**Hand-over after customer visit: front left wheel carrier, compact car**

The customer builds a front-drive car with strut suspension. They want the front left steering knuckle delivered complete with wheel hub and bearing, brake splash shield and lower ball joint. Volume is 200,000 a year. The car is mid-priced, and price decides between equal bids. Mass limit: 10 kg.

Positions are from the axle line and wheel face, in mm:
- Wheel: five M14 x 1.5 bolts on 112, bore 57.1. Tyre radius 300, tread centre 43 inboard.
- Disc: 280 x 22, bore 65, inboard face 43 inboard. Nothing fixed may come within 2.5 of it.
- Brake: caliper on M10 pins, 114 ahead, 77 above and below. Pad ends 64 above and below, friction radius 115. A new inner pad needs 20 behind the disc.
- Strut: 50 tube, M12 pinch bolt, axis through 5 behind, 112 up, 185 inboard, top leaning 7° inboard.
- Tie rod: 1:8 taper, 16 at the wide end, 137 behind, 30 down, 128 inboard.
- Control arm: flat pad, three M10 holes. Ball centre 12 ahead, 110.5 down, 73.5 inboard.
- Drive shaft: 36-tooth spline, 28 across, 1,600 N·m.
- Speed sensor: 10 mm plug, read from its side at 0.3 to 1.5 gap.

Loads at the limit of grip: 6 kN on the wheel with 5.4 kN sideways or braking, 7 kN from the control arm, 3 kN from the tie rod. Nothing may yield.

Steering lock is 35° each way, with the arm anywhere from 10° of bump to 20° of droop. Wheel bearing play must stay under 0.1 mm. It lives in salt water, grit and brake heat, and nobody will regrease it. A garage must be able to change the wheel bearing without a press.

We have the usual chassis supplier's shops and partners: machining, presswork, welding, iron and aluminium casting, forging, tube work, moulding in plastic and rubber, heat treatment, grinding, coating, wire forming and catalogue parts.

The designer's answer:

**Side force decides the bearing**

The wheel's 6 kN is the easy load. The tread centre is 43 mm inboard of the wheel face, so if I put the bearing's middle near there, the weight passes almost straight through it. The side force is the hard one: 5.4 kN at 300 mm radius is a tilting moment of 1,620 N·m.

I take two rows of fourteen 12 mm balls on a 62 mm circle, 24 mm apart, with 35° contact. Set back to back, their lines of force cross the axle 24 + 2 × 31 × tan 35° = 67 mm apart, and the moment becomes a pair of 24 kN. Face to face, the same rows give 19 mm and about 84 kN. Back to back it is.

Next, what carries the outboard row? A separate bearing cartridge would need its own inner ring under those balls, about 4.5 mm thick, leaving a 41 mm journal around the 28 mm spline. With 1,620 N·m on that section the stress is 1,620,000 / 5,290 = 306 MPa, reversed at every turn. If I grind the raceway into the hub itself, the section at the groove is 49.9 mm across and the stress is 147 MPa. So the outboard raceway is on the hub, and only the inboard row has a loose inner ring. That ring has to come off for assembly anyway. The hub's soft end is rolled out over it, so the preload doesn't depend on how a garage tightens the drive shaft.

The raceways also need a strong core. The inboard row carries 24 kN and half of the wheel's 6 kN, so its worst ball takes about 4.37 × 27 / (14 × cos 35°) = 10.3 kN. Its contact is some 6 mm long, and 2.8 mm down, where the hardened case ends, I estimate 420 MPa. Even tempered C45 yields at about 430 MPa at best, which leaves nothing in hand. Hub and outer ring are therefore 42CrMo4, quenched and tempered to a yield of about 650 MPa.

A garage also has no press, so the outer ring isn't pressed into the knuckle. It has an 83.94 mm spigot in an 84 mm bore and four ears. M12 x 1.5 bolts come from inboard, because the wheel flange covers the ears from outside. Tilting about the ring's lower edge, the upper two bolts share 1,620 / 0.095 = 17 kN, or 8.5 kN each. Preload at class 10.9 is about 88 mm² × 940 MPa × 0.7 = 58 kN.

The spline runs for 51 mm. At 1,600 N·m, 36 teeth about 0.8 mm high carry 118 kN on roughly 1,470 mm², which is 80 MPa if all of them bear.

Two bought three-lip seals close the ends. The inboard one runs on a stainless slinger whose back is magnetised, flush with the ring's end at 68 mm inboard. The sensor hole is centred at 74 mm, so a 10 mm sensor's side lies 1 mm away.

**Brake, strut and steering on one casting**

Braking force at the tread is 5.4 kN; at the pads it is 5.4 × 300 / 115 = 14 kN, nearly all on the lower support. A bolted pad carrier with two M12 bolts would grip with about 2 × 58 × 0.15 = 17 kN before any prying. That is too close, and it adds a machined piece. I cast two horns with the knuckle instead. They reach over the disc's edge, about 3.5 mm outside it at the closest, and the pads bear on machined rails. The lower horn has the fuller flank. The pad pocket goes to 65 mm inboard, 22 mm behind the disc.

Aluminium would bring the mass down comfortably, but price decides this order and its sections would have to grow. I choose ductile iron with a yield of 370 MPa.

The strut sits in a 50 mm sleeve, about 70 mm deep, with a 5 mm slit and two lugs facing inboard. The steering arm runs rearward to the tie rod's eye. Where it leaves the body it is about 23 x 27 mm, and 3 kN at 81 mm gives roughly 100 MPa.

**The ball joint under the disc**

The control arm's pad calls for a plate, so the socket belongs to the arm and the stud points up into the knuckle. The ball is 27 mm and the neck 14.4 mm. The arm's 7 kN acts 13.6 mm below the top of the neck: 95,000 / 293 = 325 MPa. Tempered 42CrMo4 at about 1,000 MPa strength takes that. A 1:8 taper locks the stud in a boss 22 mm deep, so all movement happens at the greased seat.

The nut has to pass over the stud's end, which needs 16 mm plus its own 13.8 mm. Its pocket is therefore 32 mm high and opens inboard. That pocket weakens the boss, so I buttress it on both sides. I estimate 160 MPa there, still to be tested.

The acetal seat wraps the ball past its equator. A 2.5 mm cap, held by the housing's rolled rim, clamps it so that there is no lash.

At full lock the joint's plate swings towards the disc. The shield must pass between them, so it has a bulge at that place. Its main face is 10 mm from the disc and the bulge 3.5 mm, with one small dimple at 3 mm. A plain flat shield would be simpler but would lie in the plate's path. Sheet steel, 1 mm thick, stands the brake heat; ribs and a turned rim stiffen it.

**Making 200,000 a year**

The knuckle is sand cast with two cores, parted 68 mm inboard, with 2° draft and 2 mm of stock on the hub face. It is machined, both tapers are ground, and it is painted.

Hub, outer ring and joint housing are forgings with 5 to 7° of draft, the housing in C45. Hub and outer ring, in 42CrMo4, are quenched and tempered, then induction hardened on their raceways and ground. The hub's tail is annealed again, or it could crack when it is rolled. The inner ring is turned from 100Cr6 bearing tube and hardened through. Ball stud and plate studs are cold headed. The shield is blanked, pressed in one hit, trimmed, pierced and painted; the end cap is blanked from strip. Cages and seat are injection moulded, the boot is pressed in chloroprene, and its two clamping rings are coiled wire.

Balls, seals, slinger, screws, washers and the lock nut are bought. The balls come in sizes 0.002 mm apart. Each set of rings is gauged and gets the size that gives its preload.

**Order of assembly**

For the ball joint, the seat's lip is formed warm round the greased ball. The housing, with its three studs already pressed in, goes over both; then the cap is fitted and the rim rolled. Boot and small ring follow, then the large ring. The stud goes up into the knuckle and the nut draws it tight. The shield is screwed on next, since the hub would cover its inner area.

The hub unit is built separately: both ball rows into the outer ring, outboard seal, hub, inner ring, rolled end, then inboard seal and slinger together. It goes in from outboard, with four bolts from behind.

**Against the brief**

- Mass, 10 kg: missed. It is 10.12 kg. The buttressed boss is part of that, and I keep it. Before release the neck under the strut sleeve must lose about 40 cm³ of iron, or 284 g, which gives 9.84 kg and leaves room for castings that come out heavy; the thinner neck's stress has to be worked out. The model still has the full neck.
- Wheel and disc seats: met, with pilots of 57.0 and 64.9 mm and five M14 x 1.5 on 112.
- Disc clearance, 2.5 mm: met on nominal sizes only, with 3.0 mm at the shield's dimple and about 3.5 mm at the cast horns. Whether pressing and casting keep within the 0.5 and 1.0 mm left isn't shown; their tolerances must be worked out, and the dimple lowered or the horns moved out if they don't.
- Inner pad room, 20 mm: met, 22 mm.
- Strut, tie rod, arm, caliper and spline: met, at the given positions and sizes.
- Sensor gap: met, 1.0 mm nominal.
- Lock of 35° with 10° bump and 20° droop: laid out for 40°, 12° and 24°. I estimate 1.7 mm between plate and shield at the worst corner; to be tested. More bump at full lock would make them touch.
- Bearing play under 0.1 mm: the rows are preloaded, so there should be none; to be measured.
- No yielding: stud neck, spline, hub bolts and steering arm hold by the sums above. Horns, strut neck, ball boss, wheel flange and joint housing are to be tested. So are the raceways, the bearing's weak spot: under the 2.8 mm hardened case I estimate 420 MPa at the limit of grip, and the core yields at about 650 MPa. At the surface the worst ball presses with about 4,200 MPa, which is ISO 76's static limit before any preload. The sum with preload has to be done before release, and the balls must grow in size or number if it goes over.
- Sealing for life in salt and grit: to be tested.
- Brake heat: the shield's steel stands it. For the boot, the acetal seat, the hub seals and the grease it isn't shown; their temperatures in a long descent have to be worked out and measured.
- Bearing change without a press: met when new, with four bolts and a spigot that has 0.06 mm of play. After years in salt the spigot may rust fast in its bore; it needs a protective coating or grease there, which isn't specified yet, and a pull-off test after salt spray.
- Price: not costed.

design.py (build123d, millimetres) builds the pieces and their assembly, and ends with product, the parts list, where each made piece names the folder of its shop programs. Its other words: bodies: what moves as one, the first standing still; joins: how the copies of a body hold; joints: a tree, each at 0 in the pose drawn; holds_by: the pair that keeps a setting, or hand, or load; flexible: thin and springy; order: each copy with the way it comes from, and how far; show: about six seconds of the product at work; stands: false if it is held, hung or bolted down; mounted: what a wall, door or bench holds; set: formed after fitting; slings: cloth or cord fast to two bodies; part_of: the larger machine; yearly: how many are made in a year; spec: the ratings, loads, sizes and flows of such a product; turn: leaves its place by turning.

FILE: design.py
"""Front left steering knuckle with hub unit, splash shield and lower ball joint."""
from functools import cache
from math import cos, hypot, pi, radians, sin, tan

from build123d import *


# Wheel frame: z outboard from the wheel face, y up in the car, x to its rear.
# Outlines are lists of corners (a, b) or (a, b, radius).

# Hub: wheel face 5 x M14 x 1.5 on PCD 112, for a 57.1 wheel bore and a 65 disc bore
FLANGE_R, FLANGE_T, LOBE_T, LOBE_BLEND, HUB_SHOULDER = 67.5, 7.5, 14, 0.7, -14.5  # lobes give the bolts 1 d of thread
WHEEL_PCD, WHEEL_BOLTS, WHEEL_THREAD, FINE_PITCH = 112, 5, 14, 1.5
DISC_SCREW, DISC_THREAD = (56, -36), 6  # radius and angle of the disc's screw
PILOT_R, PILOT_H, DISC_PILOT_R, DISC_PILOT_H = 28.5, 19, 32.45, 7
CUP_R, CUP_FLOOR = 25.5, -3
SPLINE_TEETH, SPLINE_R, SPLINE_TIP_R, SPLINE_END = 36, 14, 13.2, -54  # drive shaft spline
TAIL_BORE_R, BEAD_R, BEAD_T = 15.5, 26, 4.5  # rolled end

# Bearing: two greased rows of balls, back to back, which the hub's rolled end preloads
BALL_D, BALLS, PITCH_R, CONTACT = 12, 14, 31, 35
ROWS = (-29.5, -53.5)
GROOVE_R, GROOVE_ARC = 6.25, 78  # at the limit of grip a ball's contact reaches 73 degrees
BALL_PRELOAD = 0.004  # each unit's rings are gauged as pressed together, and its balls picked to suit from sizes 0.002 apart
LAND_R, RIB_R, SEAT_R, PRESS = 30, 32, 20.5, 0.02
INNER_TOP, RING_TOP, RING_END = -45, -16, -68
SEAL_R, LIP_R, SEAL_W, SEAL_SEATS = 37.5, 30.5, 5, (-21, -60)
LIP_REACH, LIP_BITE = 6.5, 0.2  # from a seal's seat to the face that its side lip rubs
SEAL_LEAD, SEAL_LEAD_LENGTH = 0.5, 1.2  # cones that lead seals, lips and slinger in
CAGE_R, CAGE_CONE, CAGE_BACK, CAGE_CLAW, POCKET_R = (29, 32.8), 2, 8.5, 1.7, 6.1

# Outer ring and its four bolts
SPIGOT_R, EAR_TOP, MOUNT, EAR_R, LEAD_IN = 42, -35, -49, 11.5, 0.8
HUB_BOLTS = [(42, -31), (32, 47), (-32, 47), (-42, -31)]
HUB_THREAD, BOLT_SEAT, BOLT_LENGTH, BOLT_HOLE, BOLT_SINK, SPOT_D = 12, -81, 50, 13, 13.8, 19
FORGE_DRAFT = 5

# Knuckle
PARTING, DRAFT, STOCK = -68, 2, 2
ARM_TOP, ARM_BACK = -52, -83
RAIL_Y, RAIL_X, RAIL_FOOT = 64, -139, -65  # rails for the brake pads, with room for a new one of 20
PAD_END = [(RAIL_X - 16, RAIL_Y), (-118, RAIL_Y, 11), (-104, 53, 11), (-75, 43, 20)]  # room for the inner pad
PAD_ROOM = PAD_END + [(x, -y, *radius) for x, y, *radius in PAD_END[::-1]]
HORN_TIP, HORN_BACK, HORN_ANGLE, HORN_R = 9, -86, 143.5, 144  # clears a 280 x 22 disc, 50 high
HORN_SECTION = [(HORN_R - 1.5, PARTING, 50), (HORN_R + 1.5, HORN_TIP, 4), (155, HORN_TIP, 4.5), (157, -14, 20), (160, -25, 20),
                (161, PARTING, 50), (160, HORN_BACK, 12), (HORN_R - 0.5, HORN_BACK, 4)]
UPPER_FLANK = [(-24, HORN_TIP + 2), (-17, -22, 35), (6, -45, 8)]
LOWER_FLANK = [(-22, HORN_TIP + 2), (-11, -12, 35), (6, -36, 15)]  # fuller, since it takes the pads in forward braking
HORN_HEEL = [(6.7, PARTING, 12), (-4, -88), (-60, -88), (-60, HORN_TIP + 2)]
FRAME = [(56, -43.5, 13), (53, 12, 60), (45, 67, 17), (-50, 67, 30),  # round the hub
         (-78, 92, 40), (-120, 92, 7), (-138, 65, 7), (-84, 63, 40), (-60, 26, 20), (-60, -6, 20),  # upper brake arm
         (-76, -20, 20), (-112, -51, 25), (-139, -62, 7), (-118, -96, 7), (-66, -73, 50), (-44, -45, 12), (0, -55, 60)]  # lower brake arm
CALIPER_PINS, PIN_THREAD, PIN_FACE, PIN_DEPTH = [(-114, 77), (-114, -77)], 10, -81, 18  # M10 guide pins
WEB_TOP, WEB_BACK, TABS_TOP, TABS_BACK = -58.5, -78, -61, -72
WEB = [(-88, -74, 2), (-50, -72, 22), (-37, -95, 6), (4, -95, 8), (22, -64, 30), (42, -36, 4), (-50, -20, 4)]  # from brake arm to ball boss
TABS = [(44, 4, 4), (86, 8, 9), (86, 30, 9), (30, 32, 6), (6, 99, 9), (-17, 99, 9), (-20, 40, 4)]  # carry the shield
SENSOR_Z, SENSOR_D, SENSOR_FACE, SENSOR_SCREW_Y = -74, 10, -58, 14  # plug-in speed sensor
# Steering arm and neck, as rows: place along, middle across, middle z, half width, half height
STEERING_ARM = [(44, -21, -70, 12, 10), (60, -21, -76, 11.5, 15), (76, -21, -84, 11, 18), (92, -21, -96, 10.5, 19), (108, -21, -109, 10, 19),
                (124, -21, -120, 10, 19), (140, -21, -125, 10, 14)]
NECK = [(38, 0, -68, 36, 10), (58, 0, -75, 30, 16), (76, 1, -93, 23, 26), (92, 2, -114, 19, 28), (110, 4, -142, 25, 26), (130, 5, -162, 23, 20),
        (148, 5, -172, 15, 15), (166, 5, -177, 12, 11)]
EYE, EYE_R, EYE_W = (139, -21, -125), 19, 24
INCLINE, STRUT_INCLINE, BALL_LEAN = 11.5, 7, -8
EYE_T, EYE_D, EYE_SPOT, EYE_FLARE, TAPER = 18, 16, 30, 7.5, 1 / 8  # tie rod taper; its spot faces flare, clear of boot and flange nut
STRUT_D, BORE_END, SLEEVE_R, SLEEVE_H, SLIT = 50, -8, 33, 66, 5  # for a 50 mm strut tube, which has its own stop
STRUT_LEAD = 1.5
LUG_AT, LUG_OUT, LUG_R, LUG_W, LUG_FLOOR, PINCH_D = 24, 32.5, 12, 53, 18.5, 12.5  # for an M12 pinch bolt with a 26 mm flange
# The ball stud's boss, buttressed up to the frame on both sides of the nut: z, top, its front and rear ends, bottom, its width
BALL_BOSS = [(PARTING, -41, -67, 15, -91, 40), (-82, -44, -63, 12, -90.5, 38), (-91, -52, -55, 6, -90, 31), (-98, -60, -44, -3, -89.5, 20)]
BALL_BOSS_X = -17
NOSE, LOCK_STOP = (128, -24, -127), (131, -19, -120)  # the two lugs beside the eye
BALL_SPOT = 70
NUT_ROOM_DEPTH, NUT_ROOM_BLEND, NUT_ROOM_TURN = 15, 2, 17  # the nut's pocket opens inboard and a little rearward

# Frames of the sleeve's foot and of the three slanted axes
SLEEVE_FOOT = Pos(0, 0, -3) * Rot(STRUT_INCLINE + DRAFT, 0, 0)
EYE_AT = Pos(137, -30, -128) * Rot(-90 - INCLINE, 0, 0)
STRUT_AT = Pos(5, 112, -185) * Rot(-90 - STRUT_INCLINE, 0, 0)
JOINT_AT = Pos(-12, -110.5, -73.5) * Rot(-90 - INCLINE, 0, 0) * Rot(0, BALL_LEAN, 0)
NUT_ROOM_AT = JOINT_AT * Rot(0, 0, -NUT_ROOM_TURN)

# Shield
SHEET = 1
FACE, SHELF, POCKET, CROWN, LIP = -53, -55.5, -58, -46.5, -63  # levels of the outboard face
DISH_R, DISH_FLATS, RIM_SLOPE, LIP_W, TAB_AT = 158, [(76, 142), (-78, 150)], 65, 2.5, 9  # flats: angle and distance
SHELF_AT, SHELF_R = (4, 12), 96
RIB_FROM, RIB_PITCH, RIB_ENDS, RIB_W, WALL_SLOPE = -56, 23, (138, 142, 142, 142, 140, 128), 4, 40
SCREW_POCKET = [(30, -10, 8), (62, -18, 20), (99, 20, 13), (66, 68, 40), (28, 96, 10)]
BULGE_TOP = [(-20, -84, 12), (-37, -100, 20), (-56, -155.5, 8), (42, -154, 8), (46, -94, 14), (16, -70, 12)]  # room for the joint's plate at full lock
BULGE_FOOT = [(-29, -72, 22), (-52, -92, 30), (-72, -166, 16), (54, -165, 16), (67, -84, 30), (19, -48, 25)]
BULGE_LIP = [(-61, -159, 14), (48, -161.5, 14), (58, -125), (-61, -125)]  # its lower wall ends short of the rim's level
DIMPLE_AT, DIMPLE_R, DIMPLE_H = (24, -111), 10, 0.5
SHIELD_SCREWS = [(75, 19, POCKET), (-6, 88, SHELF), (-44, -70, SHELF)]
CALIPER_GAP = [(-85, 170), (-26, 106, 20), (-20, 74, 8), (22, 72, 10), (45, 80, 10), (57, 35, 30), (60.5, -46, 14), (0, -57.5, 40),
               (-24, -57, 10), (-46, -58, 9), (-57, -71, 9), (-47, -92, 20), (-49, -124, 30), (-60, -146, 12), (-60, -170),
               (-200, -170), (-200, 170)]
JOINT_NOTCH = [(17, -180), (14, -157, 4), (5, -142, 20), (-16, -122, 20), (-33, -118, 7), (-38, -138, 15), (-38, -152, 5), (-25, -156.5, 1.5),
               (-30, -162), (-30, -180)]
SHIELD_THREAD, SHIELD_HOLE, WASHER_D, WASHER_T = 6, 6.6, 18, 1.6
SHIELD_TAPS = (19.5, 19.5, 13)  # the lowest is blind, and beside the path of the ball joint's load

# Ball joint, about the ball's centre, z along the stud
JOINT_BALL_R, BALL_FLAT, NECK_R, STUD_R = 13.5, -12.5, 7.2, 9
TAPER_FROM, TAPER_TO, STUD_TIP, STUD_THREAD = 24, 46, 62, 12
NUT_FLANGE_R, NUT_H = 13, 13.8  # ISO 12126: the flange bridges the taper's small end
STUD_KEY = 5  # a hex socket holds the stud until its taper bites
TAPER_LENGTH, NECK_BLEND, BOOT_STOP = 16.5, 3.5, (11, 19.2)  # the collar under the boot's neck
NUT_ROOM = [(x, TAPER_TO + z, 6.5) for x, z in ((-18, 0), (18, 0), (18, 16), (11, 32), (-7, 32), (-18, 14))]
HOUSING_R, SOCKET_R, MOUTH_R, HOUSING_TOP = 20.5, 15.5, 13, 9.5
SOCKET_TOP, SOCKET_FLOOR, CONE_FROM, CONE = 5.8, -14, 2, 0.4  # the low top lets the stud tilt 27 degrees
SEAT_FOOT, SEAT_KNEE, SEAT_SQUEEZE = (7, 10), -7, 0.03  # one greased acetal cup, which the cap clamps with about 1.2 kN
CAP_R, CAP_T, RIM_T, RIM_IN, RIM_FOOT = 16.3, 2.5, 1.5, 14.3, -13
CAP_D = 2 * CAP_R - 0.2
PLATE_TOP, PLATE_BOTTOM = -1, -8
PLATE_STUDS = [(-21.5, 21.5), (17.5, 59.5), (43, 11.5)]
PLATE = [(-14, -5, 3), (14, -5, 3), (53, 0, 10), (57, 21, 10), (24, 30, 16), (31, 69, 10), (9, 73, 10), (-3, 33, 16), (-47, 33, 11.5)]
STRAIGHT, LOCK = 16, 40
GRIP_RINGS = (6.8, 8.1, 9.4)  # fine grooves that bite into the control arm; coined as the forging is trimmed
PLATE_THREAD, KNURL_D, KNURL_BITE, KNURL_LENGTH, STUD_LENGTH = 10, 11, 0.04, 6, 38  # the knurl's crests stand 0.2 higher
COLLAR_R, BOOT_GROOVE = 18.3, (17.4, 1, 7)  # radius, from, to
BOOT_BORES = (BOOT_GROOVE[0] - 0.9, STUD_R - 0.5)  # stretched by a twentieth over the groove and the stud
BOOT_WAISTS, RING_BITE, RING_TURNS, RING_GAP = (BOOT_BORES[0] + 3.2, BOOT_BORES[1] + 2.6), 0.2, 2, 0.1
BOOT_RINGS = [(waist - RING_BITE + wire / 2, z, wire) for waist, z, wire in zip(BOOT_WAISTS, (2.55, 20.6), (1.3, 1))]

POSE = Pos(0, 0, 162) * Rot(0, -51.3, 0)
HUB_TURN = 40


def outline(corners):
    """A face with rounded corners."""
    with BuildLine() as line:
        FilletPolyline(*[c[:2] for c in corners], radius=[c[2] if len(c) > 2 else 0 for c in corners], close=True)
    face = Face(line.wire())
    return face if face.normal_at().Z > 0 else -face


def turned(corners):
    """An outline of (radius, z), revolved."""
    with BuildPart() as part:
        with BuildSketch(Plane.XZ):
            add(outline(corners))
        revolve()
    return part.part


def level(part, z):
    """The edges that lie flat at height z."""
    return [e for e in part.edges() if all(abs((e @ t).Z - z) < 0.01 for t in (0, 0.4, 1))]


def slab(plan, parting, top, bottom, draft, radius):
    """A plan drawn both ways from a parting, with draft and rounded edges."""
    with BuildPart() as part:
        extrude(Pos(0, 0, parting) * plan, top - parting, taper=draft)
        lower = extrude(Pos(0, 0, parting) * plan, parting - bottom, taper=draft, mode=Mode.PRIVATE)
        mirror(lower, Plane.XY.offset(parting))
        fillet(level(part, top) + level(part, bottom), radius)
    return part.part


def limb(rows, plane):
    """A cast arm along the plane's normal; each section leans in both ways from its middle."""
    with BuildPart() as part:
        for along, across, z, w, h in rows:
            half = [(w - 0.06 * h, -h, 0.55 * min(w, h)), (w, 0, h / 2), (w - 0.06 * h, h, 0.55 * min(w, h))]
            with BuildSketch(plane.offset(along)), Locations((across, z)):
                add(outline(half + [(-u, -v, r) for u, v, r in half]))
        loft()
    return part.part


def knob(radius, height, draft, edge):
    """A round cast boss."""
    with BuildPart() as part:
        Cone(radius, radius - height * tan(radians(draft)), height, align=(Align.CENTER, Align.CENTER, Align.MIN))
        fillet(level(part, height), edge)
    return part.part


def blended(first, *features):
    """Joins each (feature, radius) to the first, with a fillet all round."""
    with BuildPart() as part:
        add(first)
        for feature, radius in features:
            add(feature)
            fillet(part.edges(Select.NEW), radius)
    return part.part


def creased(part, edge):
    a, b = (f.normal_at(edge @ 0.5) for f in part.faces() if edge in f.edges())
    return a.get_angle(b) > 10


def raceway(row, out, way, shoulder):
    """Corners of a raceway, from its floor to its shoulder. out: 1 on the outer ring; way: the side of the shoulder."""
    shift, arc = GROOVE_R - BALL_D / 2 + BALL_PRELOAD, radians(GROOVE_ARC)
    floor = PITCH_R + out * (GROOVE_R - shift * cos(radians(CONTACT)))
    corner = row + way * (GROOVE_R * tan(arc / 2) - shift * sin(radians(CONTACT)))
    return [(floor, corner, GROOVE_R), (shoulder, corner + way * abs(shoulder - floor) / tan(arc))]


HUB_RACE, INNER_RACE = raceway(ROWS[0], -1, 1, LAND_R), raceway(ROWS[1], -1, -1, LAND_R)
OUTER_RACES = raceway(ROWS[0], 1, -1, RIB_R) + raceway(ROWS[1], 1, 1, RIB_R)[::-1]
HUB_FRONT = [(PILOT_R, PILOT_H, 0.8), (PILOT_R, DISC_PILOT_H + 1.5, 1.5), (DISC_PILOT_R, DISC_PILOT_H - 0.5, 1), (DISC_PILOT_R, 0, 1.5),
             (FLANGE_R, 0, 1)]
HUB_BACK = [(FLANGE_R, -FLANGE_T, 1), (46, -FLANGE_T, 6), (39, HUB_SHOULDER)]
HUB_JOURNAL = [(LIP_R, HUB_SHOULDER, 2), (LIP_R, HUB_RACE[1][1] + SEAL_LEAD_LENGTH), *HUB_RACE[::-1], (HUB_RACE[0][0], INNER_TOP),
               (SEAT_R + PRESS, INNER_TOP, 0.8)]
HUB_BEAD = [(SEAT_R + PRESS, RING_END + 2), (SEAT_R + 2, RING_END), (BEAD_R, RING_END), (BEAD_R, RING_END - BEAD_T, 3),
            (TAIL_BORE_R, RING_END - BEAD_T, 4)]
HUB_BORE = [(TAIL_BORE_R, SPLINE_END - 2), (SPLINE_TIP_R, SPLINE_END)]
HUB_CUP = [(SPLINE_TIP_R, CUP_FLOOR), (CUP_R - 2, CUP_FLOOR, 3), (CUP_R, PILOT_H)]
OUTER_BORE = [(SEAL_R + SEAL_LEAD, RING_TOP), (SEAL_R, RING_TOP - SEAL_LEAD_LENGTH), (SEAL_R, SEAL_SEATS[0]), (OUTER_RACES[0][0], SEAL_SEATS[0]),
              *OUTER_RACES,
              (OUTER_RACES[0][0], SEAL_SEATS[1]), (SEAL_R, SEAL_SEATS[1]), (SEAL_R, RING_END + SEAL_LEAD_LENGTH), (SEAL_R + SEAL_LEAD, RING_END)]
INNER_OUTSIDE = [(INNER_RACE[0][0], INNER_TOP), *INNER_RACE, (LAND_R, RING_END + SEAL_LEAD_LENGTH), (LAND_R - SEAL_LEAD, RING_END)]
INNER_BORE = [(SEAT_R + 1, INNER_TOP), (SEAT_R, INNER_TOP - 1), (SEAT_R, RING_END + 2), (SEAT_R + 2, RING_END)]
CAGE_SECTION = [(CAGE_R[0], CAGE_CLAW), (CAGE_R[1], CAGE_CLAW), (CAGE_R[1] - CAGE_CONE, -CAGE_BACK), (CAGE_R[0] - CAGE_CONE, -CAGE_BACK)]
SPLINE = [(r * cos(2 * pi * (k + f) / SPLINE_TEETH), r * sin(2 * pi * (k + f) / SPLINE_TEETH)) for k in range(SPLINE_TEETH)
          for f, r in ((-0.35, SPLINE_TIP_R - 0.2), (-0.1, SPLINE_R), (0.1, SPLINE_R), (0.35, SPLINE_TIP_R - 0.2))]


def hub_lobes():
    """The forged pads behind the wheel bolts."""
    with BuildPart() as part:
        with BuildSketch(Plane.XY.offset(-FLANGE_T + 1)):
            with PolarLocations(48, WHEEL_BOLTS):
                RectangleRounded(36, 28, 11)
        extrude(amount=FLANGE_T - 1 - LOBE_T, taper=7)
        fillet(level(part, -LOBE_T), 2)
    return part.part


def make_hub(end=HUB_BEAD):
    with BuildPart() as hub:
        add(blended(turned(HUB_FRONT + HUB_BACK + HUB_JOURNAL + end + HUB_BORE + HUB_CUP), (hub_lobes(), LOBE_BLEND)))
        with BuildSketch():
            Polygon(*SPLINE, align=None)
        extrude(amount=RING_END, mode=Mode.SUBTRACT)
        with PolarLocations(WHEEL_PCD / 2, WHEEL_BOLTS):
            Hole(WHEEL_THREAD / 2, 15)
        with PolarLocations(DISC_SCREW[0], 1, DISC_SCREW[1]):
            Hole(DISC_THREAD / 2, 15)
    return hub.part


def ear_plan(body_r, ear_r, blend):
    """A round body with an ear at each hub bolt."""
    with BuildSketch() as plan:
        Circle(body_r)
        with Locations(*HUB_BOLTS):
            Circle(ear_r)
        fillet([v for v in plan.vertices() if abs(hypot(v.X, v.Y) - body_r) < 0.01 and abs(v.Y) > 0.01], blend)
    return plan.face()


@cache
def outer_ring_forging():
    slope, middle = tan(radians(FORGE_DRAFT)), (EAR_TOP + MOUNT) / 2
    with BuildPart() as ring:
        add(slab(ear_plan(49, EAR_R + 0.5, 20), middle, EAR_TOP, MOUNT - 1.2, FORGE_DRAFT, 1.5))
        add(turned([(0, RING_TOP + 1.2), (40.5, RING_TOP + 1.2, 2), (40.5 + 20.2 * slope, EAR_TOP, 3), (46.7, EAR_TOP), (46.7, MOUNT - 1.2),
                    (SPIGOT_R + 2.7, MOUNT - 1.2, 2), (SPIGOT_R + 2.7 - 19 * slope, RING_END - 1.2, 2), (0, RING_END - 1.2)]))
    return ring.part


SPIGOT = [(SPIGOT_R - 1, RING_END), (SPIGOT_R - 0.03, RING_END + 1), (SPIGOT_R - 0.03, MOUNT, 0.4)]


def make_outer_ring():
    with BuildPart() as ring:
        add(outer_ring_forging())
        add(turned([*OUTER_BORE, *SPIGOT, (70, MOUNT), (70, RING_TOP)]), mode=Mode.INTERSECT)
        with Locations(*HUB_BOLTS):
            Hole(HUB_THREAD / 2, depth=100)
    return ring.part


def make_inner_ring():
    return turned(INNER_OUTSIDE + INNER_BORE[::-1])


def make_cage():
    """A crown about its balls' centres; the claws point to +z."""
    with BuildPart() as cage:
        add(turned(CAGE_SECTION))
        with PolarLocations(PITCH_R, BALLS):
            Sphere(POCKET_R, mode=Mode.SUBTRACT)
    return cage.part


def make_ball():
    with BuildPart() as ball:
        Sphere(BALL_D / 2)
    return ball.part


def make_seal():
    """A case with a side lip, a dirt lip and a grease lip, each drawn into the face that it rubs. The balls lie below."""
    rim, wall, tip, reach = SEAL_R + 0.1, SEAL_R - 1.1, LIP_R - LIP_BITE, LIP_REACH + LIP_BITE
    case = [(wall, 1.6), (wall, 0), (rim - 0.2, 0), (rim, 0.6), (rim, SEAL_W), (wall, SEAL_W), (wall, 2.8)]
    side_lip = [(LIP_R + 3, 2.8), (LIP_R + 5, reach), (LIP_R + 4.3, reach), (LIP_R + 2, 3.2)]
    dirt_lip, grease_lip = [(tip, 4.4), (tip, 3.8), (LIP_R + 1.4, 2.3)], [(tip, 1), (tip, 0.4), (LIP_R + 2.3, 1.6)]
    return turned(case + side_lip + dirt_lip + grease_lip)


def make_encoder():
    """The inboard seal's slinger: the lips run on its sleeve and flange, and the flange's back is magnetised."""
    bore, length = LAND_R - 2 * PRESS, SEAL_SEATS[1] - RING_END
    return turned([(bore, 0), (SEAL_R - 0.8, 0), (SEAL_R - 0.8, length - LIP_REACH), (LIP_R, length - LIP_REACH), (LIP_R, length - 0.4),
                   (LIP_R - LIP_BITE, length), (bore, length)])

def horn(flank):
    """A brake horn in the upper place: a blade that follows the disc's rim, with stock on its rail."""
    with BuildPart() as part:
        with BuildSketch(Plane.XZ.rotated((0, 0, HORN_ANGLE - 15))):
            add(outline(HORN_SECTION))
        revolve(revolution_arc=40)
        with BuildSketch(Plane.XZ.rotated((0, 0, HORN_ANGLE - 90))):
            add(outline(flank + HORN_HEEL))
        extrude(amount=200, both=True, mode=Mode.INTERSECT)
        with BuildSketch(Plane.YZ):
            add(outline([(RAIL_Y - 1.5, 12), (RAIL_Y - 3.2, PARTING, 50), (RAIL_Y - 2.4, -100), (120, -100), (120, 12)]))
        extrude(amount=-200, mode=Mode.INTERSECT)
        fillet([e for e in part.edges() if creased(part.part, e)], 2)
        with BuildSketch(Plane.XZ):
            add(outline([(RAIL_X - 1.5, 12), (RAIL_X - 3.5, PARTING), (RAIL_X - 2.5, -100), (-170, -100), (-170, 12)]))
        extrude(amount=-120, mode=Mode.SUBTRACT)
    return part.part


def sleeve():
    """The strut's sleeve with its pinch lug, as cast; its foot is slanted for draft."""
    with BuildPart() as tube:
        add(turned([(0, -12), (SLEEVE_R, -12), (SLEEVE_R - 3, SLEEVE_H + STOCK, 1.5), (0, SLEEVE_H + STOCK)]))
        split(bisect_by=Plane(SLEEVE_FOOT))
        fillet(tube.faces().sort_by(Axis.Z)[0].edges(), 2)
    with BuildPart() as lug:
        with BuildSketch(Plane.YZ):
            add(outline([(0, LUG_AT - 19), (LUG_OUT + LUG_R, LUG_AT - 10.5, 11.5), (LUG_OUT + LUG_R, LUG_AT + 10.5, 11.5), (0, LUG_AT + 19)]))
        extrude(amount=LUG_W, both=True)
        with BuildSketch():
            Trapezoid(LUG_W + 7, 50, 88, align=(Align.CENTER, Align.MIN))
        extrude(amount=SLEEVE_H, mode=Mode.INTERSECT)
    return STRUT_AT * blended(tube.part, (lug.part, 3))


def ball_boss():
    with BuildPart() as part:
        for z, top, front, rear, bottom, w in BALL_BOSS:
            with BuildSketch(Plane.XY.offset(z)):
                add(outline([(BALL_BOSS_X - w / 2, bottom, 6), (BALL_BOSS_X + w / 2, bottom, 6), (rear, top, 6), (front, top, 6)]))
        loft()
        fillet(level(part, BALL_BOSS[-1][0]), 3)
    return part.part


def nut_room():
    """The pocket above the ball stud's boss, open inboard; its lower wall is the nut's seat."""
    with BuildPart() as room:
        with BuildSketch(Plane.XZ.offset(NUT_ROOM_DEPTH)):
            add(outline(NUT_ROOM))
        extrude(amount=-50)
        fillet(room.faces().sort_by(Axis.Y)[0].edges(), NUT_ROOM_BLEND)
    return room.part


@cache
def knuckle_casting():
    eye = turned([(0, -EYE_W / 2 - 1), (EYE_R, -EYE_W / 2, 5), (EYE_R, EYE_W / 2, 5), (0, EYE_W / 2 + 1)])
    nose, stop = Pos(NOSE) * Rot(180, 0, 0) * knob(7, 20, 3, 5), Pos(LOCK_STOP) * knob(9, 22, 3, 6)
    arm = blended(limb(STEERING_ARM, Plane.YZ), (Pos(EYE) * Rot(90, 0, 0) * eye, 5), (nose, 3), (stop, 2))
    neck = blended(limb([(-y, *row) for y, *row in NECK], Plane.XZ), (sleeve(), 7))
    web = slab(outline(WEB), PARTING, WEB_TOP, WEB_BACK, DRAFT, 3)
    tabs = slab(outline(TABS), PARTING, TABS_TOP, TABS_BACK, DRAFT, 2.5)
    frame = slab(outline(FRAME), PARTING, ARM_TOP, ARM_BACK, DRAFT, 4)
    horns = [horn(UPPER_FLANK), mirror(horn(LOWER_FLANK), Plane.XZ, mode=Mode.PRIVATE)]
    with BuildPart() as body:
        add(blended(frame, (arm, 5), (web, 4), (ball_boss(), 4), (neck, 5), (tabs, 1.5), (horns, 8)))
        add([Pos(x, y, PARTING) * knob(8.5, z - PARTING + 0.5, DRAFT, 1) for x, y, z in SHIELD_SCREWS])
        extrude(Pos(0, 0, TABS_TOP) * ear_plan(50, EAR_R + 0.5, 20), MOUNT + STOCK - TABS_TOP, taper=DRAFT)
        add(turned([(0, -40), (SPIGOT_R - STOCK, -40), (SPIGOT_R - STOCK - 1, PARTING), (SPIGOT_R - STOCK, -96), (0, -96)]), mode=Mode.SUBTRACT)
    return body.part


def taper_hole(d, length):
    """The wide end lies on z = 0."""
    return turned([(0, 0), (d / 2, 0), (d / 2 - (length + 1) * TAPER / 2, length + 1), (0, length + 1)])


def make_knuckle():
    cut = dict(mode=Mode.SUBTRACT)
    with BuildPart() as clamp:
        add(turned([(0, BORE_END), (STRUT_D / 2, BORE_END), (STRUT_D / 2, SLEEVE_H - STRUT_LEAD), (STRUT_D / 2 + STRUT_LEAD, SLEEVE_H),
                    (45, SLEEVE_H), (45, SLEEVE_H + 5), (0, SLEEVE_H + 5)]))
        with Locations((0, LUG_OUT, SLEEVE_H / 2)):
            Box(SLIT, 30, SLEEVE_H + 10)
        with Locations((0, LUG_OUT, LUG_AT)):
            Cylinder(PINCH_D / 2, LUG_W + 10, rotation=(0, 90, 0))
        with Locations(*[(side * (LUG_W / 2 + 8), LUG_FLOOR + 15, LUG_AT) for side in (-1, 1)]):
            Box(16, 30, 2 * SLEEVE_H)
    with BuildPart() as knuckle:
        add(knuckle_casting())
        # hub face, bore, bolt holes and shield pads
        add(turned([(0, -96), (SPIGOT_R, -96), (SPIGOT_R, MOUNT - LEAD_IN), (SPIGOT_R + LEAD_IN, MOUNT), (75, MOUNT), (75, -40), (0, -40)]), **cut)
        with Locations(*[Pos(x, y, BOLT_SEAT - 30) * Rot(180, 0, 0) for x, y in HUB_BOLTS]):
            CounterBoreHole(BOLT_HOLE / 2, SPOT_D / 2, 30, 70)
        with Locations(*[(x, y, BOLT_SEAT) for x, y in HUB_BOLTS]):
            Cone(BOLT_SINK / 2, 0, 0.3 * BOLT_SINK, align=(Align.CENTER, Align.CENTER, Align.MIN), **cut)
        for (x, y, z), depth in zip(SHIELD_SCREWS, SHIELD_TAPS):
            with Locations((x, y, z - SHEET + 4)):
                CounterBoreHole(SHIELD_THREAD / 2, SPOT_D / 2, 4, 4 + depth)
        # pad rails, guide pin threads and sensor seat
        split(bisect_by=Plane.YZ.offset(RAIL_X))
        extrude(Pos(0, 0, RAIL_FOOT) * outline(PAD_ROOM), HORN_TIP - RAIL_FOOT + 1, **cut)
        with Locations(*[Pos(x, y, PIN_FACE - 10) * Rot(180, 0, 0) for x, y in CALIPER_PINS]):
            CounterBoreHole(PIN_THREAD / 2, SPOT_D / 2, 10, 10 + PIN_DEPTH)
        with BuildSketch(Plane.YZ.offset(SENSOR_FACE)):
            SlotCenterPoint((SENSOR_SCREW_Y / 2, SENSOR_Z), (0, SENSOR_Z), 16)
        extrude(amount=-20, **cut)
        with BuildSketch(Plane.YZ.offset(SENSOR_FACE)):
            for y, d in ((0, SENSOR_D), (SENSOR_SCREW_Y, SHIELD_THREAD)):
                with Locations((y, SENSOR_Z)):
                    Circle(d / 2)
        extrude(amount=-SENSOR_FACE - RIB_R, **cut)
        # strut clamp, seats of the ball stud and its nut, and tie rod seat
        add(STRUT_AT * clamp.part, **cut)
        add(NUT_ROOM_AT * nut_room(), **cut)
        with Locations(JOINT_AT * Pos(0, 0, TAPER_FROM)):
            add(taper_hole(2 * STUD_R, TAPER_TO - TAPER_FROM), **cut)
            Cylinder(BALL_SPOT / 2, 15, align=(Align.CENTER, Align.CENTER, Align.MAX), **cut)
        add(EYE_AT * taper_hole(EYE_D, EYE_T), **cut)
        with Locations(EYE_AT * Rot(180, 0, 0), EYE_AT * Pos(0, 0, EYE_T)):
            Cone(EYE_SPOT / 2, EYE_SPOT / 2 + EYE_FLARE, EYE_FLARE, align=(Align.CENTER, Align.CENTER, Align.MIN), **cut)
    return knuckle.part


def dish_plan():
    with BuildSketch() as plan:
        Circle(DISH_R)
        for angle, distance in DISH_FLATS:
            with PolarLocations(distance + 20, 1, angle):
                Rectangle(40, 200, mode=Mode.SUBTRACT)
        fillet(plan.edges().filter_by(GeomType.LINE).vertices(), 70)
    return plan.face()


@cache
def shield_form(t):
    """The solid under the shield's outboard face, or under a face t further in."""
    def shifted(plan, z, slope):
        """The plan of a sloping wall, moved with the face; a rising wall has a positive slope."""
        return Pos(0, 0, z - t) * (offset(plan, -t * tan(radians(slope / 2)), mode=Mode.PRIVATE) if t else plan)

    with BuildSketch() as ribs:
        with Locations(SHELF_AT):
            Circle(SHELF_R)
        for k, end in enumerate(RIB_ENDS):
            with PolarLocations(end - 40, 1, RIB_FROM + k * RIB_PITCH):
                SlotOverall(80, RIB_W)
        x, y, _ = SHIELD_SCREWS[-1]
        SlotCenterPoint((x / 2, y / 2), (1.2 * x, 1.2 * y), WASHER_D + 8)
        fillet([v for v in ribs.edges().filter_by(GeomType.LINE).vertices() if abs(hypot(v.X - SHELF_AT[0], v.Y - SHELF_AT[1]) - SHELF_R) < 0.01], 9)
    with BuildPart() as bulge:
        loft([Pos(0, t / 3) * shifted(outline(plan), z, WALL_SLOPE + 10) for plan, z in ((BULGE_TOP, CROWN), (BULGE_FOOT, LIP - 1))], ruled=True)
        fillet(level(bulge, CROWN - t), 6 - t)
    with BuildPart() as form:
        with Locations((0, 0, LIP - t - 10)):
            Cylinder(DISH_R + 35, 20)
        extrude(shifted(dish_plan(), LIP, RIM_SLOPE), FACE - LIP, taper=90 - RIM_SLOPE)
        fillet(level(form, LIP - t), 2 + t)
        fillet(level(form, FACE - t), 9 - t)
        for plan, z in ((ribs.face(), SHELF), (outline(SCREW_POCKET), POCKET)):
            extrude(shifted(plan, z, -WALL_SLOPE), 3, taper=WALL_SLOPE - 90, mode=Mode.SUBTRACT)
            fillet(form.edges(Select.NEW), 3 - t)
            fillet(level(form, z - t), 2 + t)
        add(bulge.part)
        fillet(form.edges(Select.NEW), 1.8 + t)
        add(Pos(*DIMPLE_AT, CROWN - t) * knob(DIMPLE_R - t / 4, DIMPLE_H, 60, 2 - t))
    return form.part


def shield_plan():
    with BuildSketch() as plan:
        add(dish_plan())
        offset(amount=LIP_W)
        add(outline(BULGE_LIP))
        with PolarLocations(DISH_R - 7.5, 1, TAB_AT):
            Ellipse(13, 24)
        add([outline(CALIPER_GAP), outline(JOINT_NOTCH)], mode=Mode.SUBTRACT)
    return plan.face()


def make_shield():
    with BuildPart() as shield:
        extrude(Pos(0, 0, LIP - 5) * shield_plan(), 30)
        add(shield_form(0), mode=Mode.INTERSECT)
        add(shield_form(SHEET), mode=Mode.SUBTRACT)
        with Locations(*SHIELD_SCREWS):
            Cylinder(SHIELD_HOLE / 2, 10, mode=Mode.SUBTRACT)
    return shield.part


STUD_NECK = [(NECK_R, 10), (NECK_R, BOOT_STOP[1] - 4, NECK_BLEND), (BOOT_STOP[0], BOOT_STOP[1] - 0.8)]
STUD_TAPER = [(STUD_R, BOOT_STOP[1]), (STUD_R, TAPER_FROM), (STUD_R - TAPER_LENGTH * TAPER / 2, TAPER_FROM + TAPER_LENGTH)]
STUD_RELIEF = (STUD_THREAD / 2 - 0.5, TAPER_TO - 4.2)  # the thread starts inside the boss, so the nut can draw the taper in


def make_ball_stud():
    r = STUD_THREAD / 2
    with BuildPart() as stud:
        add(turned([(0, 10), *STUD_NECK, BOOT_STOP, *STUD_TAPER, STUD_RELIEF, (r - 0.5, TAPER_TO - 2.5), (r, TAPER_TO - 2),
                    (r, STUD_TIP - 1), (r - 1, STUD_TIP), (0, STUD_TIP)]))
        Sphere(JOINT_BALL_R)
        fillet(stud.edges(Select.NEW), NECK_BLEND)
        split(bisect_by=Plane.XY.offset(BALL_FLAT))
        with BuildSketch(Plane.XY.offset(STUD_TIP)):
            RegularPolygon(STUD_KEY / 2, 6, major_radius=False)
        extrude(amount=-STUD_KEY, mode=Mode.SUBTRACT)
    return stud.part


SOCKET_WALL = [(SOCKET_R, CONE_FROM), (SOCKET_R - CONE * (SOCKET_TOP - CONE_FROM), SOCKET_TOP)]
SEAT_BASE = [(0, SOCKET_FLOOR - SEAT_SQUEEZE), (SEAT_FOOT[1], SOCKET_FLOOR - SEAT_SQUEEZE), (SOCKET_R + SEAT_SQUEEZE, SEAT_KNEE)]


def make_seat():
    """As closed: its lip lies round the ball and under the housing's shoulder; its side presses on the bore, and its foot on the cap."""
    with BuildPart() as seat:
        add(turned([*SEAT_BASE, (SOCKET_R + SEAT_SQUEEZE, CONE_FROM), SOCKET_WALL[1], (0, SOCKET_TOP)]))
        Sphere(JOINT_BALL_R, mode=Mode.SUBTRACT)
        Hole(SEAT_FOOT[0])  # holds grease
    return seat.part


def make_cap():
    with BuildPart() as cap:
        Cylinder(CAP_D / 2, CAP_T, align=(Align.CENTER, Align.CENTER, Align.MIN))
    return cap.part


SOCKET = [(CAP_R, SOCKET_FLOOR), (SOCKET_R, SOCKET_FLOOR), *SOCKET_WALL, (MOUTH_R, SOCKET_TOP),
          (MOUTH_R, HOUSING_TOP - 1), (MOUTH_R + 1, HOUSING_TOP)]
COLLAR = [(COLLAR_R - 0.7, HOUSING_TOP), (COLLAR_R, HOUSING_TOP - 0.7), (COLLAR_R, BOOT_GROOVE[2]), (BOOT_GROOVE[0], BOOT_GROOVE[2]),
          (BOOT_GROOVE[0], BOOT_GROOVE[1]), (COLLAR_R, BOOT_GROOVE[1]), (COLLAR_R, PLATE_TOP + 1)]
CAP_AT = SOCKET_FLOOR - CAP_T
RIM = [(CAP_R + RIM_T, CAP_AT - RIM_T, RIM_T), (RIM_IN, CAP_AT - RIM_T), (RIM_IN, CAP_AT), (CAP_R, CAP_AT)]  # rolled over the cap


@cache
def housing_forging():
    middle, slope = (PLATE_TOP + PLATE_BOTTOM) / 2, tan(radians(FORGE_DRAFT))
    with BuildPart() as housing:
        add(slab(outline(PLATE), middle, PLATE_TOP, PLATE_BOTTOM, FORGE_DRAFT, 1.2))
        add(turned([(0, middle + 15.5), (HOUSING_R - 15.5 * slope, middle + 15.5, 1.5), (HOUSING_R, middle),
                    (HOUSING_R - 16 * slope, middle - 16, 1.5), (0, middle - 16)]))
        with Locations(*[(x, y, PLATE_BOTTOM - 0.3) for x, y in PLATE_STUDS]):
            for radius in GRIP_RINGS:
                Torus(radius, 0.6, mode=Mode.SUBTRACT)
    return housing.part


def make_housing(rim=RIM):
    with BuildPart() as housing:
        add(housing_forging())
        add(turned([*SOCKET, *COLLAR, (90, COLLAR[-1][1]), (90, RIM_FOOT), (CAP_R + RIM_T, RIM_FOOT), *rim]), mode=Mode.INTERSECT)
        with Locations(*PLATE_STUDS):
            Cylinder(KNURL_D / 2, 30, mode=Mode.SUBTRACT)
    return housing.part


STUD_HEAD = [(0, 4), (8.5, 4, 1.5), (8.5, 0), (KNURL_D / 2 + KNURL_BITE, 0), (KNURL_D / 2 + KNURL_BITE, -KNURL_LENGTH)]
STUD_POINT = [(3.5, 1 - STUD_LENGTH), (3.5, -STUD_LENGTH, 0.5), (0, -STUD_LENGTH)]


def make_plate_stud():
    return turned([*STUD_HEAD, (PLATE_THREAD / 2, -KNURL_LENGTH - 1), (PLATE_THREAD / 2, 4 - STUD_LENGTH), *STUD_POINT])


BOOT_OUTSIDE = [(21, BOOT_GROOVE[1]), (21, 1.8), (BOOT_WAISTS[0], 2), (BOOT_WAISTS[0], 5.9), (23, 7.2, 2), (23, 17.5, 4), (14, 20.2),
                (BOOT_WAISTS[1], 20.2), (BOOT_WAISTS[1], 23.2), (12.6, 23.3), (12.6, TAPER_FROM)]
BOOT_INSIDE = [(BOOT_BORES[1], TAPER_FROM), (BOOT_BORES[1], 20), (10, BOOT_STOP[1]), (13.6, BOOT_STOP[1]), (21.8, 16.6, 2.8), (21.8, 8, 1),
               (19.6, BOOT_GROOVE[2]), (BOOT_BORES[0], BOOT_GROOVE[2]), (BOOT_BORES[0], BOOT_GROOVE[1])]


def make_boot():
    return turned(BOOT_OUTSIDE + BOOT_INSIDE)


def boot_ring(radius, z, wire):
    """A close coil, which presses all round."""
    with BuildPart() as ring:
        with BuildLine() as coil:
            Helix(wire + RING_GAP, RING_TURNS * (wire + RING_GAP), radius, (0, 0, z))
        with BuildSketch(Plane(coil.line @ 0, z_dir=coil.line % 0)):
            Circle(wire / 2)
        sweep(is_frenet=True)
    return ring.part


def make_large_ring():
    return boot_ring(*BOOT_RINGS[0])


def make_small_ring():
    return boot_ring(*BOOT_RINGS[1])


def socket_screw(d, length, head, key):
    with BuildPart() as screw:
        add(turned([(0, -length), (d / 2 - 0.6, -length), (d / 2, 0.6 - length), (d / 2, 0), *head, (0, head[-1][1])]))
        with BuildSketch(Plane.XY.offset(head[-1][1])):
            RegularPolygon(key / 2, 6, major_radius=False)
        extrude(amount=-0.55 * head[-1][1], mode=Mode.SUBTRACT)
    return screw.part


def make_hub_bolt():
    return socket_screw(HUB_THREAD, BOLT_LENGTH, [(9, 0), (9, 12, 1)], 10)


def make_shield_screw():
    return socket_screw(SHIELD_THREAD, 12, [(5.25, 0), (5.25, 0.8), (2.6, 3.3)], 4)


def make_washer():
    return turned([(3.2, 0), (WASHER_D / 2, 0), (WASHER_D / 2, WASHER_T), (3.2, WASHER_T)])

def make_nut():
    with BuildPart() as nut:
        with BuildSketch():
            RegularPolygon(9, 6, major_radius=False, rotation=30)
        extrude(amount=11.6)
        add(turned([(0, 0), (NUT_FLANGE_R, 0), (NUT_FLANGE_R, 1.8), (8.5, 3.6), (8.5, 11.6), (7.2, NUT_H), (0, NUT_H)]))
        Cylinder(STUD_THREAD / 2, 30, mode=Mode.SUBTRACT)
    return nut.part


if __name__ == "__main__":
    ball, cage, seal, stud = make_ball(), make_cage(), make_seal(), make_plate_stud()
    bolt, screw, washer = make_hub_bolt(), make_shield_screw(), make_washer()
    joint, flip = POSE * JOINT_AT, Rot(180, 0, 0)
    assembly = Compound(children=[
        POSE * make_knuckle(),  # Knuckle-1
        POSE * make_shield(),  # Shield-1
        *[POSE * Pos(at) * washer for at in SHIELD_SCREWS],  # Washer
        *[POSE * Pos(x, y, z + WASHER_T) * screw for x, y, z in SHIELD_SCREWS],  # Shield screw
        POSE * make_outer_ring(),  # Outer ring-1
        *[POSE * Pos(x, y, BOLT_SEAT) * flip * bolt for x, y in HUB_BOLTS],  # Hub bolt
        POSE * Rot(0, 0, HUB_TURN) * make_hub(),  # Hub-1
        POSE * make_inner_ring(),  # Inner ring-1
        *[POSE * Pos(0, 0, z) * place * ball for z in ROWS for place in PolarLocations(PITCH_R, BALLS)],  # Ball
        POSE * Pos(0, 0, ROWS[0]) * cage,  # Cage-1
        POSE * Pos(0, 0, ROWS[1]) * flip * cage,  # Cage-2
        POSE * Pos(0, 0, SEAL_SEATS[0]) * seal,  # Seal-1
        POSE * Pos(0, 0, SEAL_SEATS[1]) * flip * seal,  # Seal-2
        POSE * Pos(0, 0, RING_END) * make_encoder(),  # Encoder-1
        joint * make_ball_stud(),  # Ball stud-1
        POSE * NUT_ROOM_AT * Pos(0, 0, TAPER_TO) * make_nut(),  # Lock nut-1
        joint * make_housing(),  # Joint housing-1
        joint * make_seat(),  # Seat-1
        joint * Pos(0, 0, CAP_AT) * make_cap(),  # End cap-1
        *[joint * Pos(x, y, PLATE_TOP) * stud for x, y in PLATE_STUDS],  # Plate stud
        joint * make_boot(),  # Boot-1
        joint * make_large_ring(),  # Large ring-1
        joint * make_small_ring(),  # Small ring-1
    ])

balls = [[f"Ball-{row * BALLS + k + 1}" for k in range(BALLS)] for row in (0, 1)]
hub_bolts, studs = [f"Hub bolt-{k + 1}" for k in range(len(HUB_BOLTS))], [f"Plate stud-{k + 1}" for k in range(len(PLATE_STUDS))]
washers, screws = ([f"{name}-{k + 1}" for k in range(len(SHIELD_SCREWS))] for name in ("Washer", "Shield screw"))
cage_ratio = (1 - BALL_D / 2 * cos(radians(CONTACT)) / PITCH_R) / 2
outboard, upward, stud_axis = Plane(POSE).z_dir, Plane(POSE).y_dir, Plane(POSE * JOINT_AT).z_dir
tread, pads = (POSE * Pos(0, -300, -43)).position, (POSE * Pos(RAIL_X + 10, -RAIL_Y, -32)).position


def put(copies, way=None, travel=40):
    return {"put": copies, "from": way, "travel": travel} if way else {"put": copies}


product = {
    "name": "Steering knuckle with hub and ball joint",
    "part_of": "car's front suspension",
    "yearly": 200000,
    "stands": False,
    "mounted": ["Knuckle-1"],  # on the car it hangs between strut, tie rod and the control arm on the joint's plate
    "pieces": {
        "Knuckle": {"folder": "knuckle", "material": "ductile iron", "finish": "#3a332c paint"},  # GJS-600-3, yield 370 MPa
        "Shield": {"folder": "shield", "material": "steel DC01", "finish": "#3b302d paint"},
        "Hub": {"folder": "hub", "material": "alloy steel 42CrMo4", "finish": "steel", "set": True},
        "Outer ring": {"folder": "outer_ring", "material": "alloy steel 42CrMo4", "finish": "blackened steel"},
        "Inner ring": {"folder": "inner_ring", "material": "bearing steel 100Cr6", "finish": "steel"},
        "Cage": {"folder": "cage", "material": "PA6-GF30", "finish": "black plastic"},
        "Ball stud": {"folder": "ball_stud", "material": "alloy steel 42CrMo4", "finish": "blackened steel"},
        "Joint housing": {"folder": "housing", "material": "steel C45", "finish": "#45433a paint", "set": True},
        "Seat": {"folder": "seat", "material": "acetal (POM)", "finish": "white plastic", "set": True},
        "End cap": {"folder": "cap", "material": "structural steel S355", "finish": "#45382a paint"},
        "Plate stud": {"folder": "plate_stud", "material": "bolt steel 23MnB4", "finish": "zinc steel"},
        "Boot": {"folder": "boot", "material": "rubber CR", "finish": "black rubber"},
        "Large ring": {"folder": "large_ring", "material": "stainless spring steel 301", "finish": "steel", "flexible": True},
        "Small ring": {"folder": "small_ring", "material": "stainless spring steel 301", "finish": "steel", "flexible": True},
        "Ball": {"bought": "BALL 12, grade G10, in sorted sizes", "material": "bearing steel 100Cr6", "finish": "steel"},
        "Seal": {"bought": "three-lip hub seal on a steel case, 61 x 75 x 5", "material": "rubber NBR", "finish": "black rubber"},
        "Encoder": {"bought": "stainless slinger with magnetic encoder, bore 60", "material": "stainless steel 430", "finish": "blackened steel"},
        "Hub bolt": {"bought": "socket cap screw M12 x 1.5 x 50, class 10.9", "material": "steel", "finish": "zinc steel",
                     "threads": [{"male": True, "d": HUB_THREAD, "pitch": FINE_PITCH, "from": [0, 0, 0], "to": [0, 0, -BOLT_LENGTH]}]},
        "Shield screw": {"bought": "ISO7380 M6x12, black zinc-nickel, with locking patch", "finish": "blackened steel"},
        "Washer": {"bought": "large washer ISO 7093, 6.4 x 18 x 1.6, black zinc-nickel", "material": "steel", "finish": "blackened steel"},
        "Lock nut": {"bought": "all-metal flange lock nut ISO 12126, M12 x 1.5, class 10", "material": "steel", "finish": "zinc steel",
                     "threads": [{"male": False, "d": STUD_THREAD, "pitch": FINE_PITCH, "from": [0, 0, 0], "to": [0, 0, NUT_H]}]},
    },
    "bodies": {
        "knuckle": ["Knuckle-1"],
        "hub": ["Hub-1", "Inner ring-1", "Encoder-1"],
        "cages": ["Cage-1", "Cage-2", *balls[0], *balls[1]],  # each row runs by itself, and its balls spin
        "socket": ["Joint housing-1", "Seat-1", "End cap-1", "Boot-1", "Large ring-1", *studs],
    },
    "joins": [  # both stakes are soft rims that are rolled over
        ["Inner ring-1", "Hub-1", "press"], ["Hub-1", "Inner ring-1", "stake"], ["Encoder-1", "Inner ring-1", "press"],
        ["Seal-1", "Outer ring-1", "press"], ["Seal-2", "Outer ring-1", "press"],
        ["Seat-1", "Joint housing-1", "press"], ["Joint housing-1", "End cap-1", "stake"], *[[stud, "Joint housing-1", "press"] for stud in studs],
        ["Ball stud-1", "Knuckle-1", "press"],  # a taper that the nut draws tight
        ["Large ring-1", "Boot-1", "clamp"], ["Small ring-1", "Boot-1", "clamp"],
        *[[ball, f"Cage-{row + 1}", "snap"] for row in (0, 1) for ball in balls[row]],
    ],
    "joints": [
        {"name": "wheel", "type": "hinge", "on": "knuckle", "moves": "hub", "at": POSE.position, "axis": outboard},
        # the rolling balls drive the cages at cage_ratio of the wheel's speed
        {"name": "cages", "type": "hinge", "on": "knuckle", "moves": "cages", "at": POSE.position, "axis": outboard},
        # at full lock the plate still clears the shield with 12 degrees of bump or 24 of droop; rack and strut are its stops
        {"name": "joint", "type": "ball", "on": "knuckle", "moves": "socket", "at": (POSE * JOINT_AT).position, "axis": stud_axis,
         "range": {"tilt": [-27, 21], "lean": [-27, 27], "turn": [STRAIGHT - LOCK, STRAIGHT + LOCK]}, "holds_by": ["Seat-1", "Ball stud-1"]},
    ],
    "slings": [["Boot-1", "socket", "knuckle"]],  # a rubber bellows that folds, and whose neck slides round the stud
    "order": [
        put(["Knuckle-1"]),
        {"group": "ball joint", "steps": [
            put(["Ball stud-1"]), put(["Seat-1"], -stud_axis),  # the seat's lip is now formed round the ball
            {"group": "housing", "steps": [put(["Joint housing-1"]), put(studs, stud_axis, 45)]},
            put(["@housing"], stud_axis, 85), put(["End cap-1"], -stud_axis),
            {"group": "boot", "steps": [put(["Boot-1"]), put(["Small ring-1"], stud_axis, 10)]},
            put(["@boot"], stud_axis, 60), put(["Large ring-1"], stud_axis, 60)]},
        put(["@ball joint"], -stud_axis, 80),
        {"put": ["Lock nut-1"], "path": [stud_axis * (STUD_TIP - TAPER_TO + 0.2), Plane(POSE * NUT_ROOM_AT).y_dir * 40]},
        put(["Shield-1"], outboard, 80), put(washers, outboard), put(screws, outboard),
        {"group": "hub unit", "steps": [
            put(["Outer ring-1"]),
            {"group": "outboard row", "steps": [put(["Cage-1"]), put(balls[0], outboard, 15)]}, put(["@outboard row"], outboard),
            {"group": "inboard row", "steps": [put(["Cage-2"]), put(balls[1], -outboard, 15)]}, put(["@inboard row"], -outboard),
            put(["Seal-1"], outboard), put(["Hub-1"], outboard, 80), put(["Inner ring-1"], -outboard),
            {"group": "cassette", "steps": [put(["Seal-2"]), put(["Encoder-1"], -outboard, 15)]},
            put(["@cassette"], -outboard)]},  # a flat tool presses it flush with the rings
        put(["@hub unit"], outboard, 90), put(hub_bolts, -outboard, 60),
    ],
    "spec": {"grams": 10120, "mates": [["Hub-1", "PCD 112"]], "loads": [
        {"on": "Hub-1", "newtons": 6000, "way": upward, "at": tread},  # the laden wheel in a bend, or braking
        {"on": "Hub-1", "newtons": 5400, "way": -outboard, "at": tread},
        {"on": "Joint housing-1", "newtons": 7000, "way": outboard, "at": (POSE * JOINT_AT).position},  # the control arm in that bend
        {"on": "Knuckle-1", "newtons": 14000, "way": -upward, "at": pads},  # both pads on the lower horn at 0.9 g
        {"joint": "wheel", "newton_metres": 1600},  # the drive shaft in first gear
        {"on": "Knuckle-1", "newtons": 3000, "way": outboard, "at": (POSE * EYE_AT).position}]},
    "show": [
        {"move": {"wheel": 720, "cages": 720 * cage_ratio}, "seconds": 2, "steady": True},
        {"move": {"joint.turn": STRAIGHT + LOCK}, "seconds": 0.7}, {"move": {"joint.turn": STRAIGHT - LOCK}, "seconds": 1},
        {"move": {"joint.turn": 0}, "seconds": 0.4}, {"move": {"joint.tilt": 18}, "seconds": 0.5},
        {"move": {"joint.tilt": -18}, "seconds": 1}, {"move": {"joint.tilt": 0}, "seconds": 0.5},
    ],
}
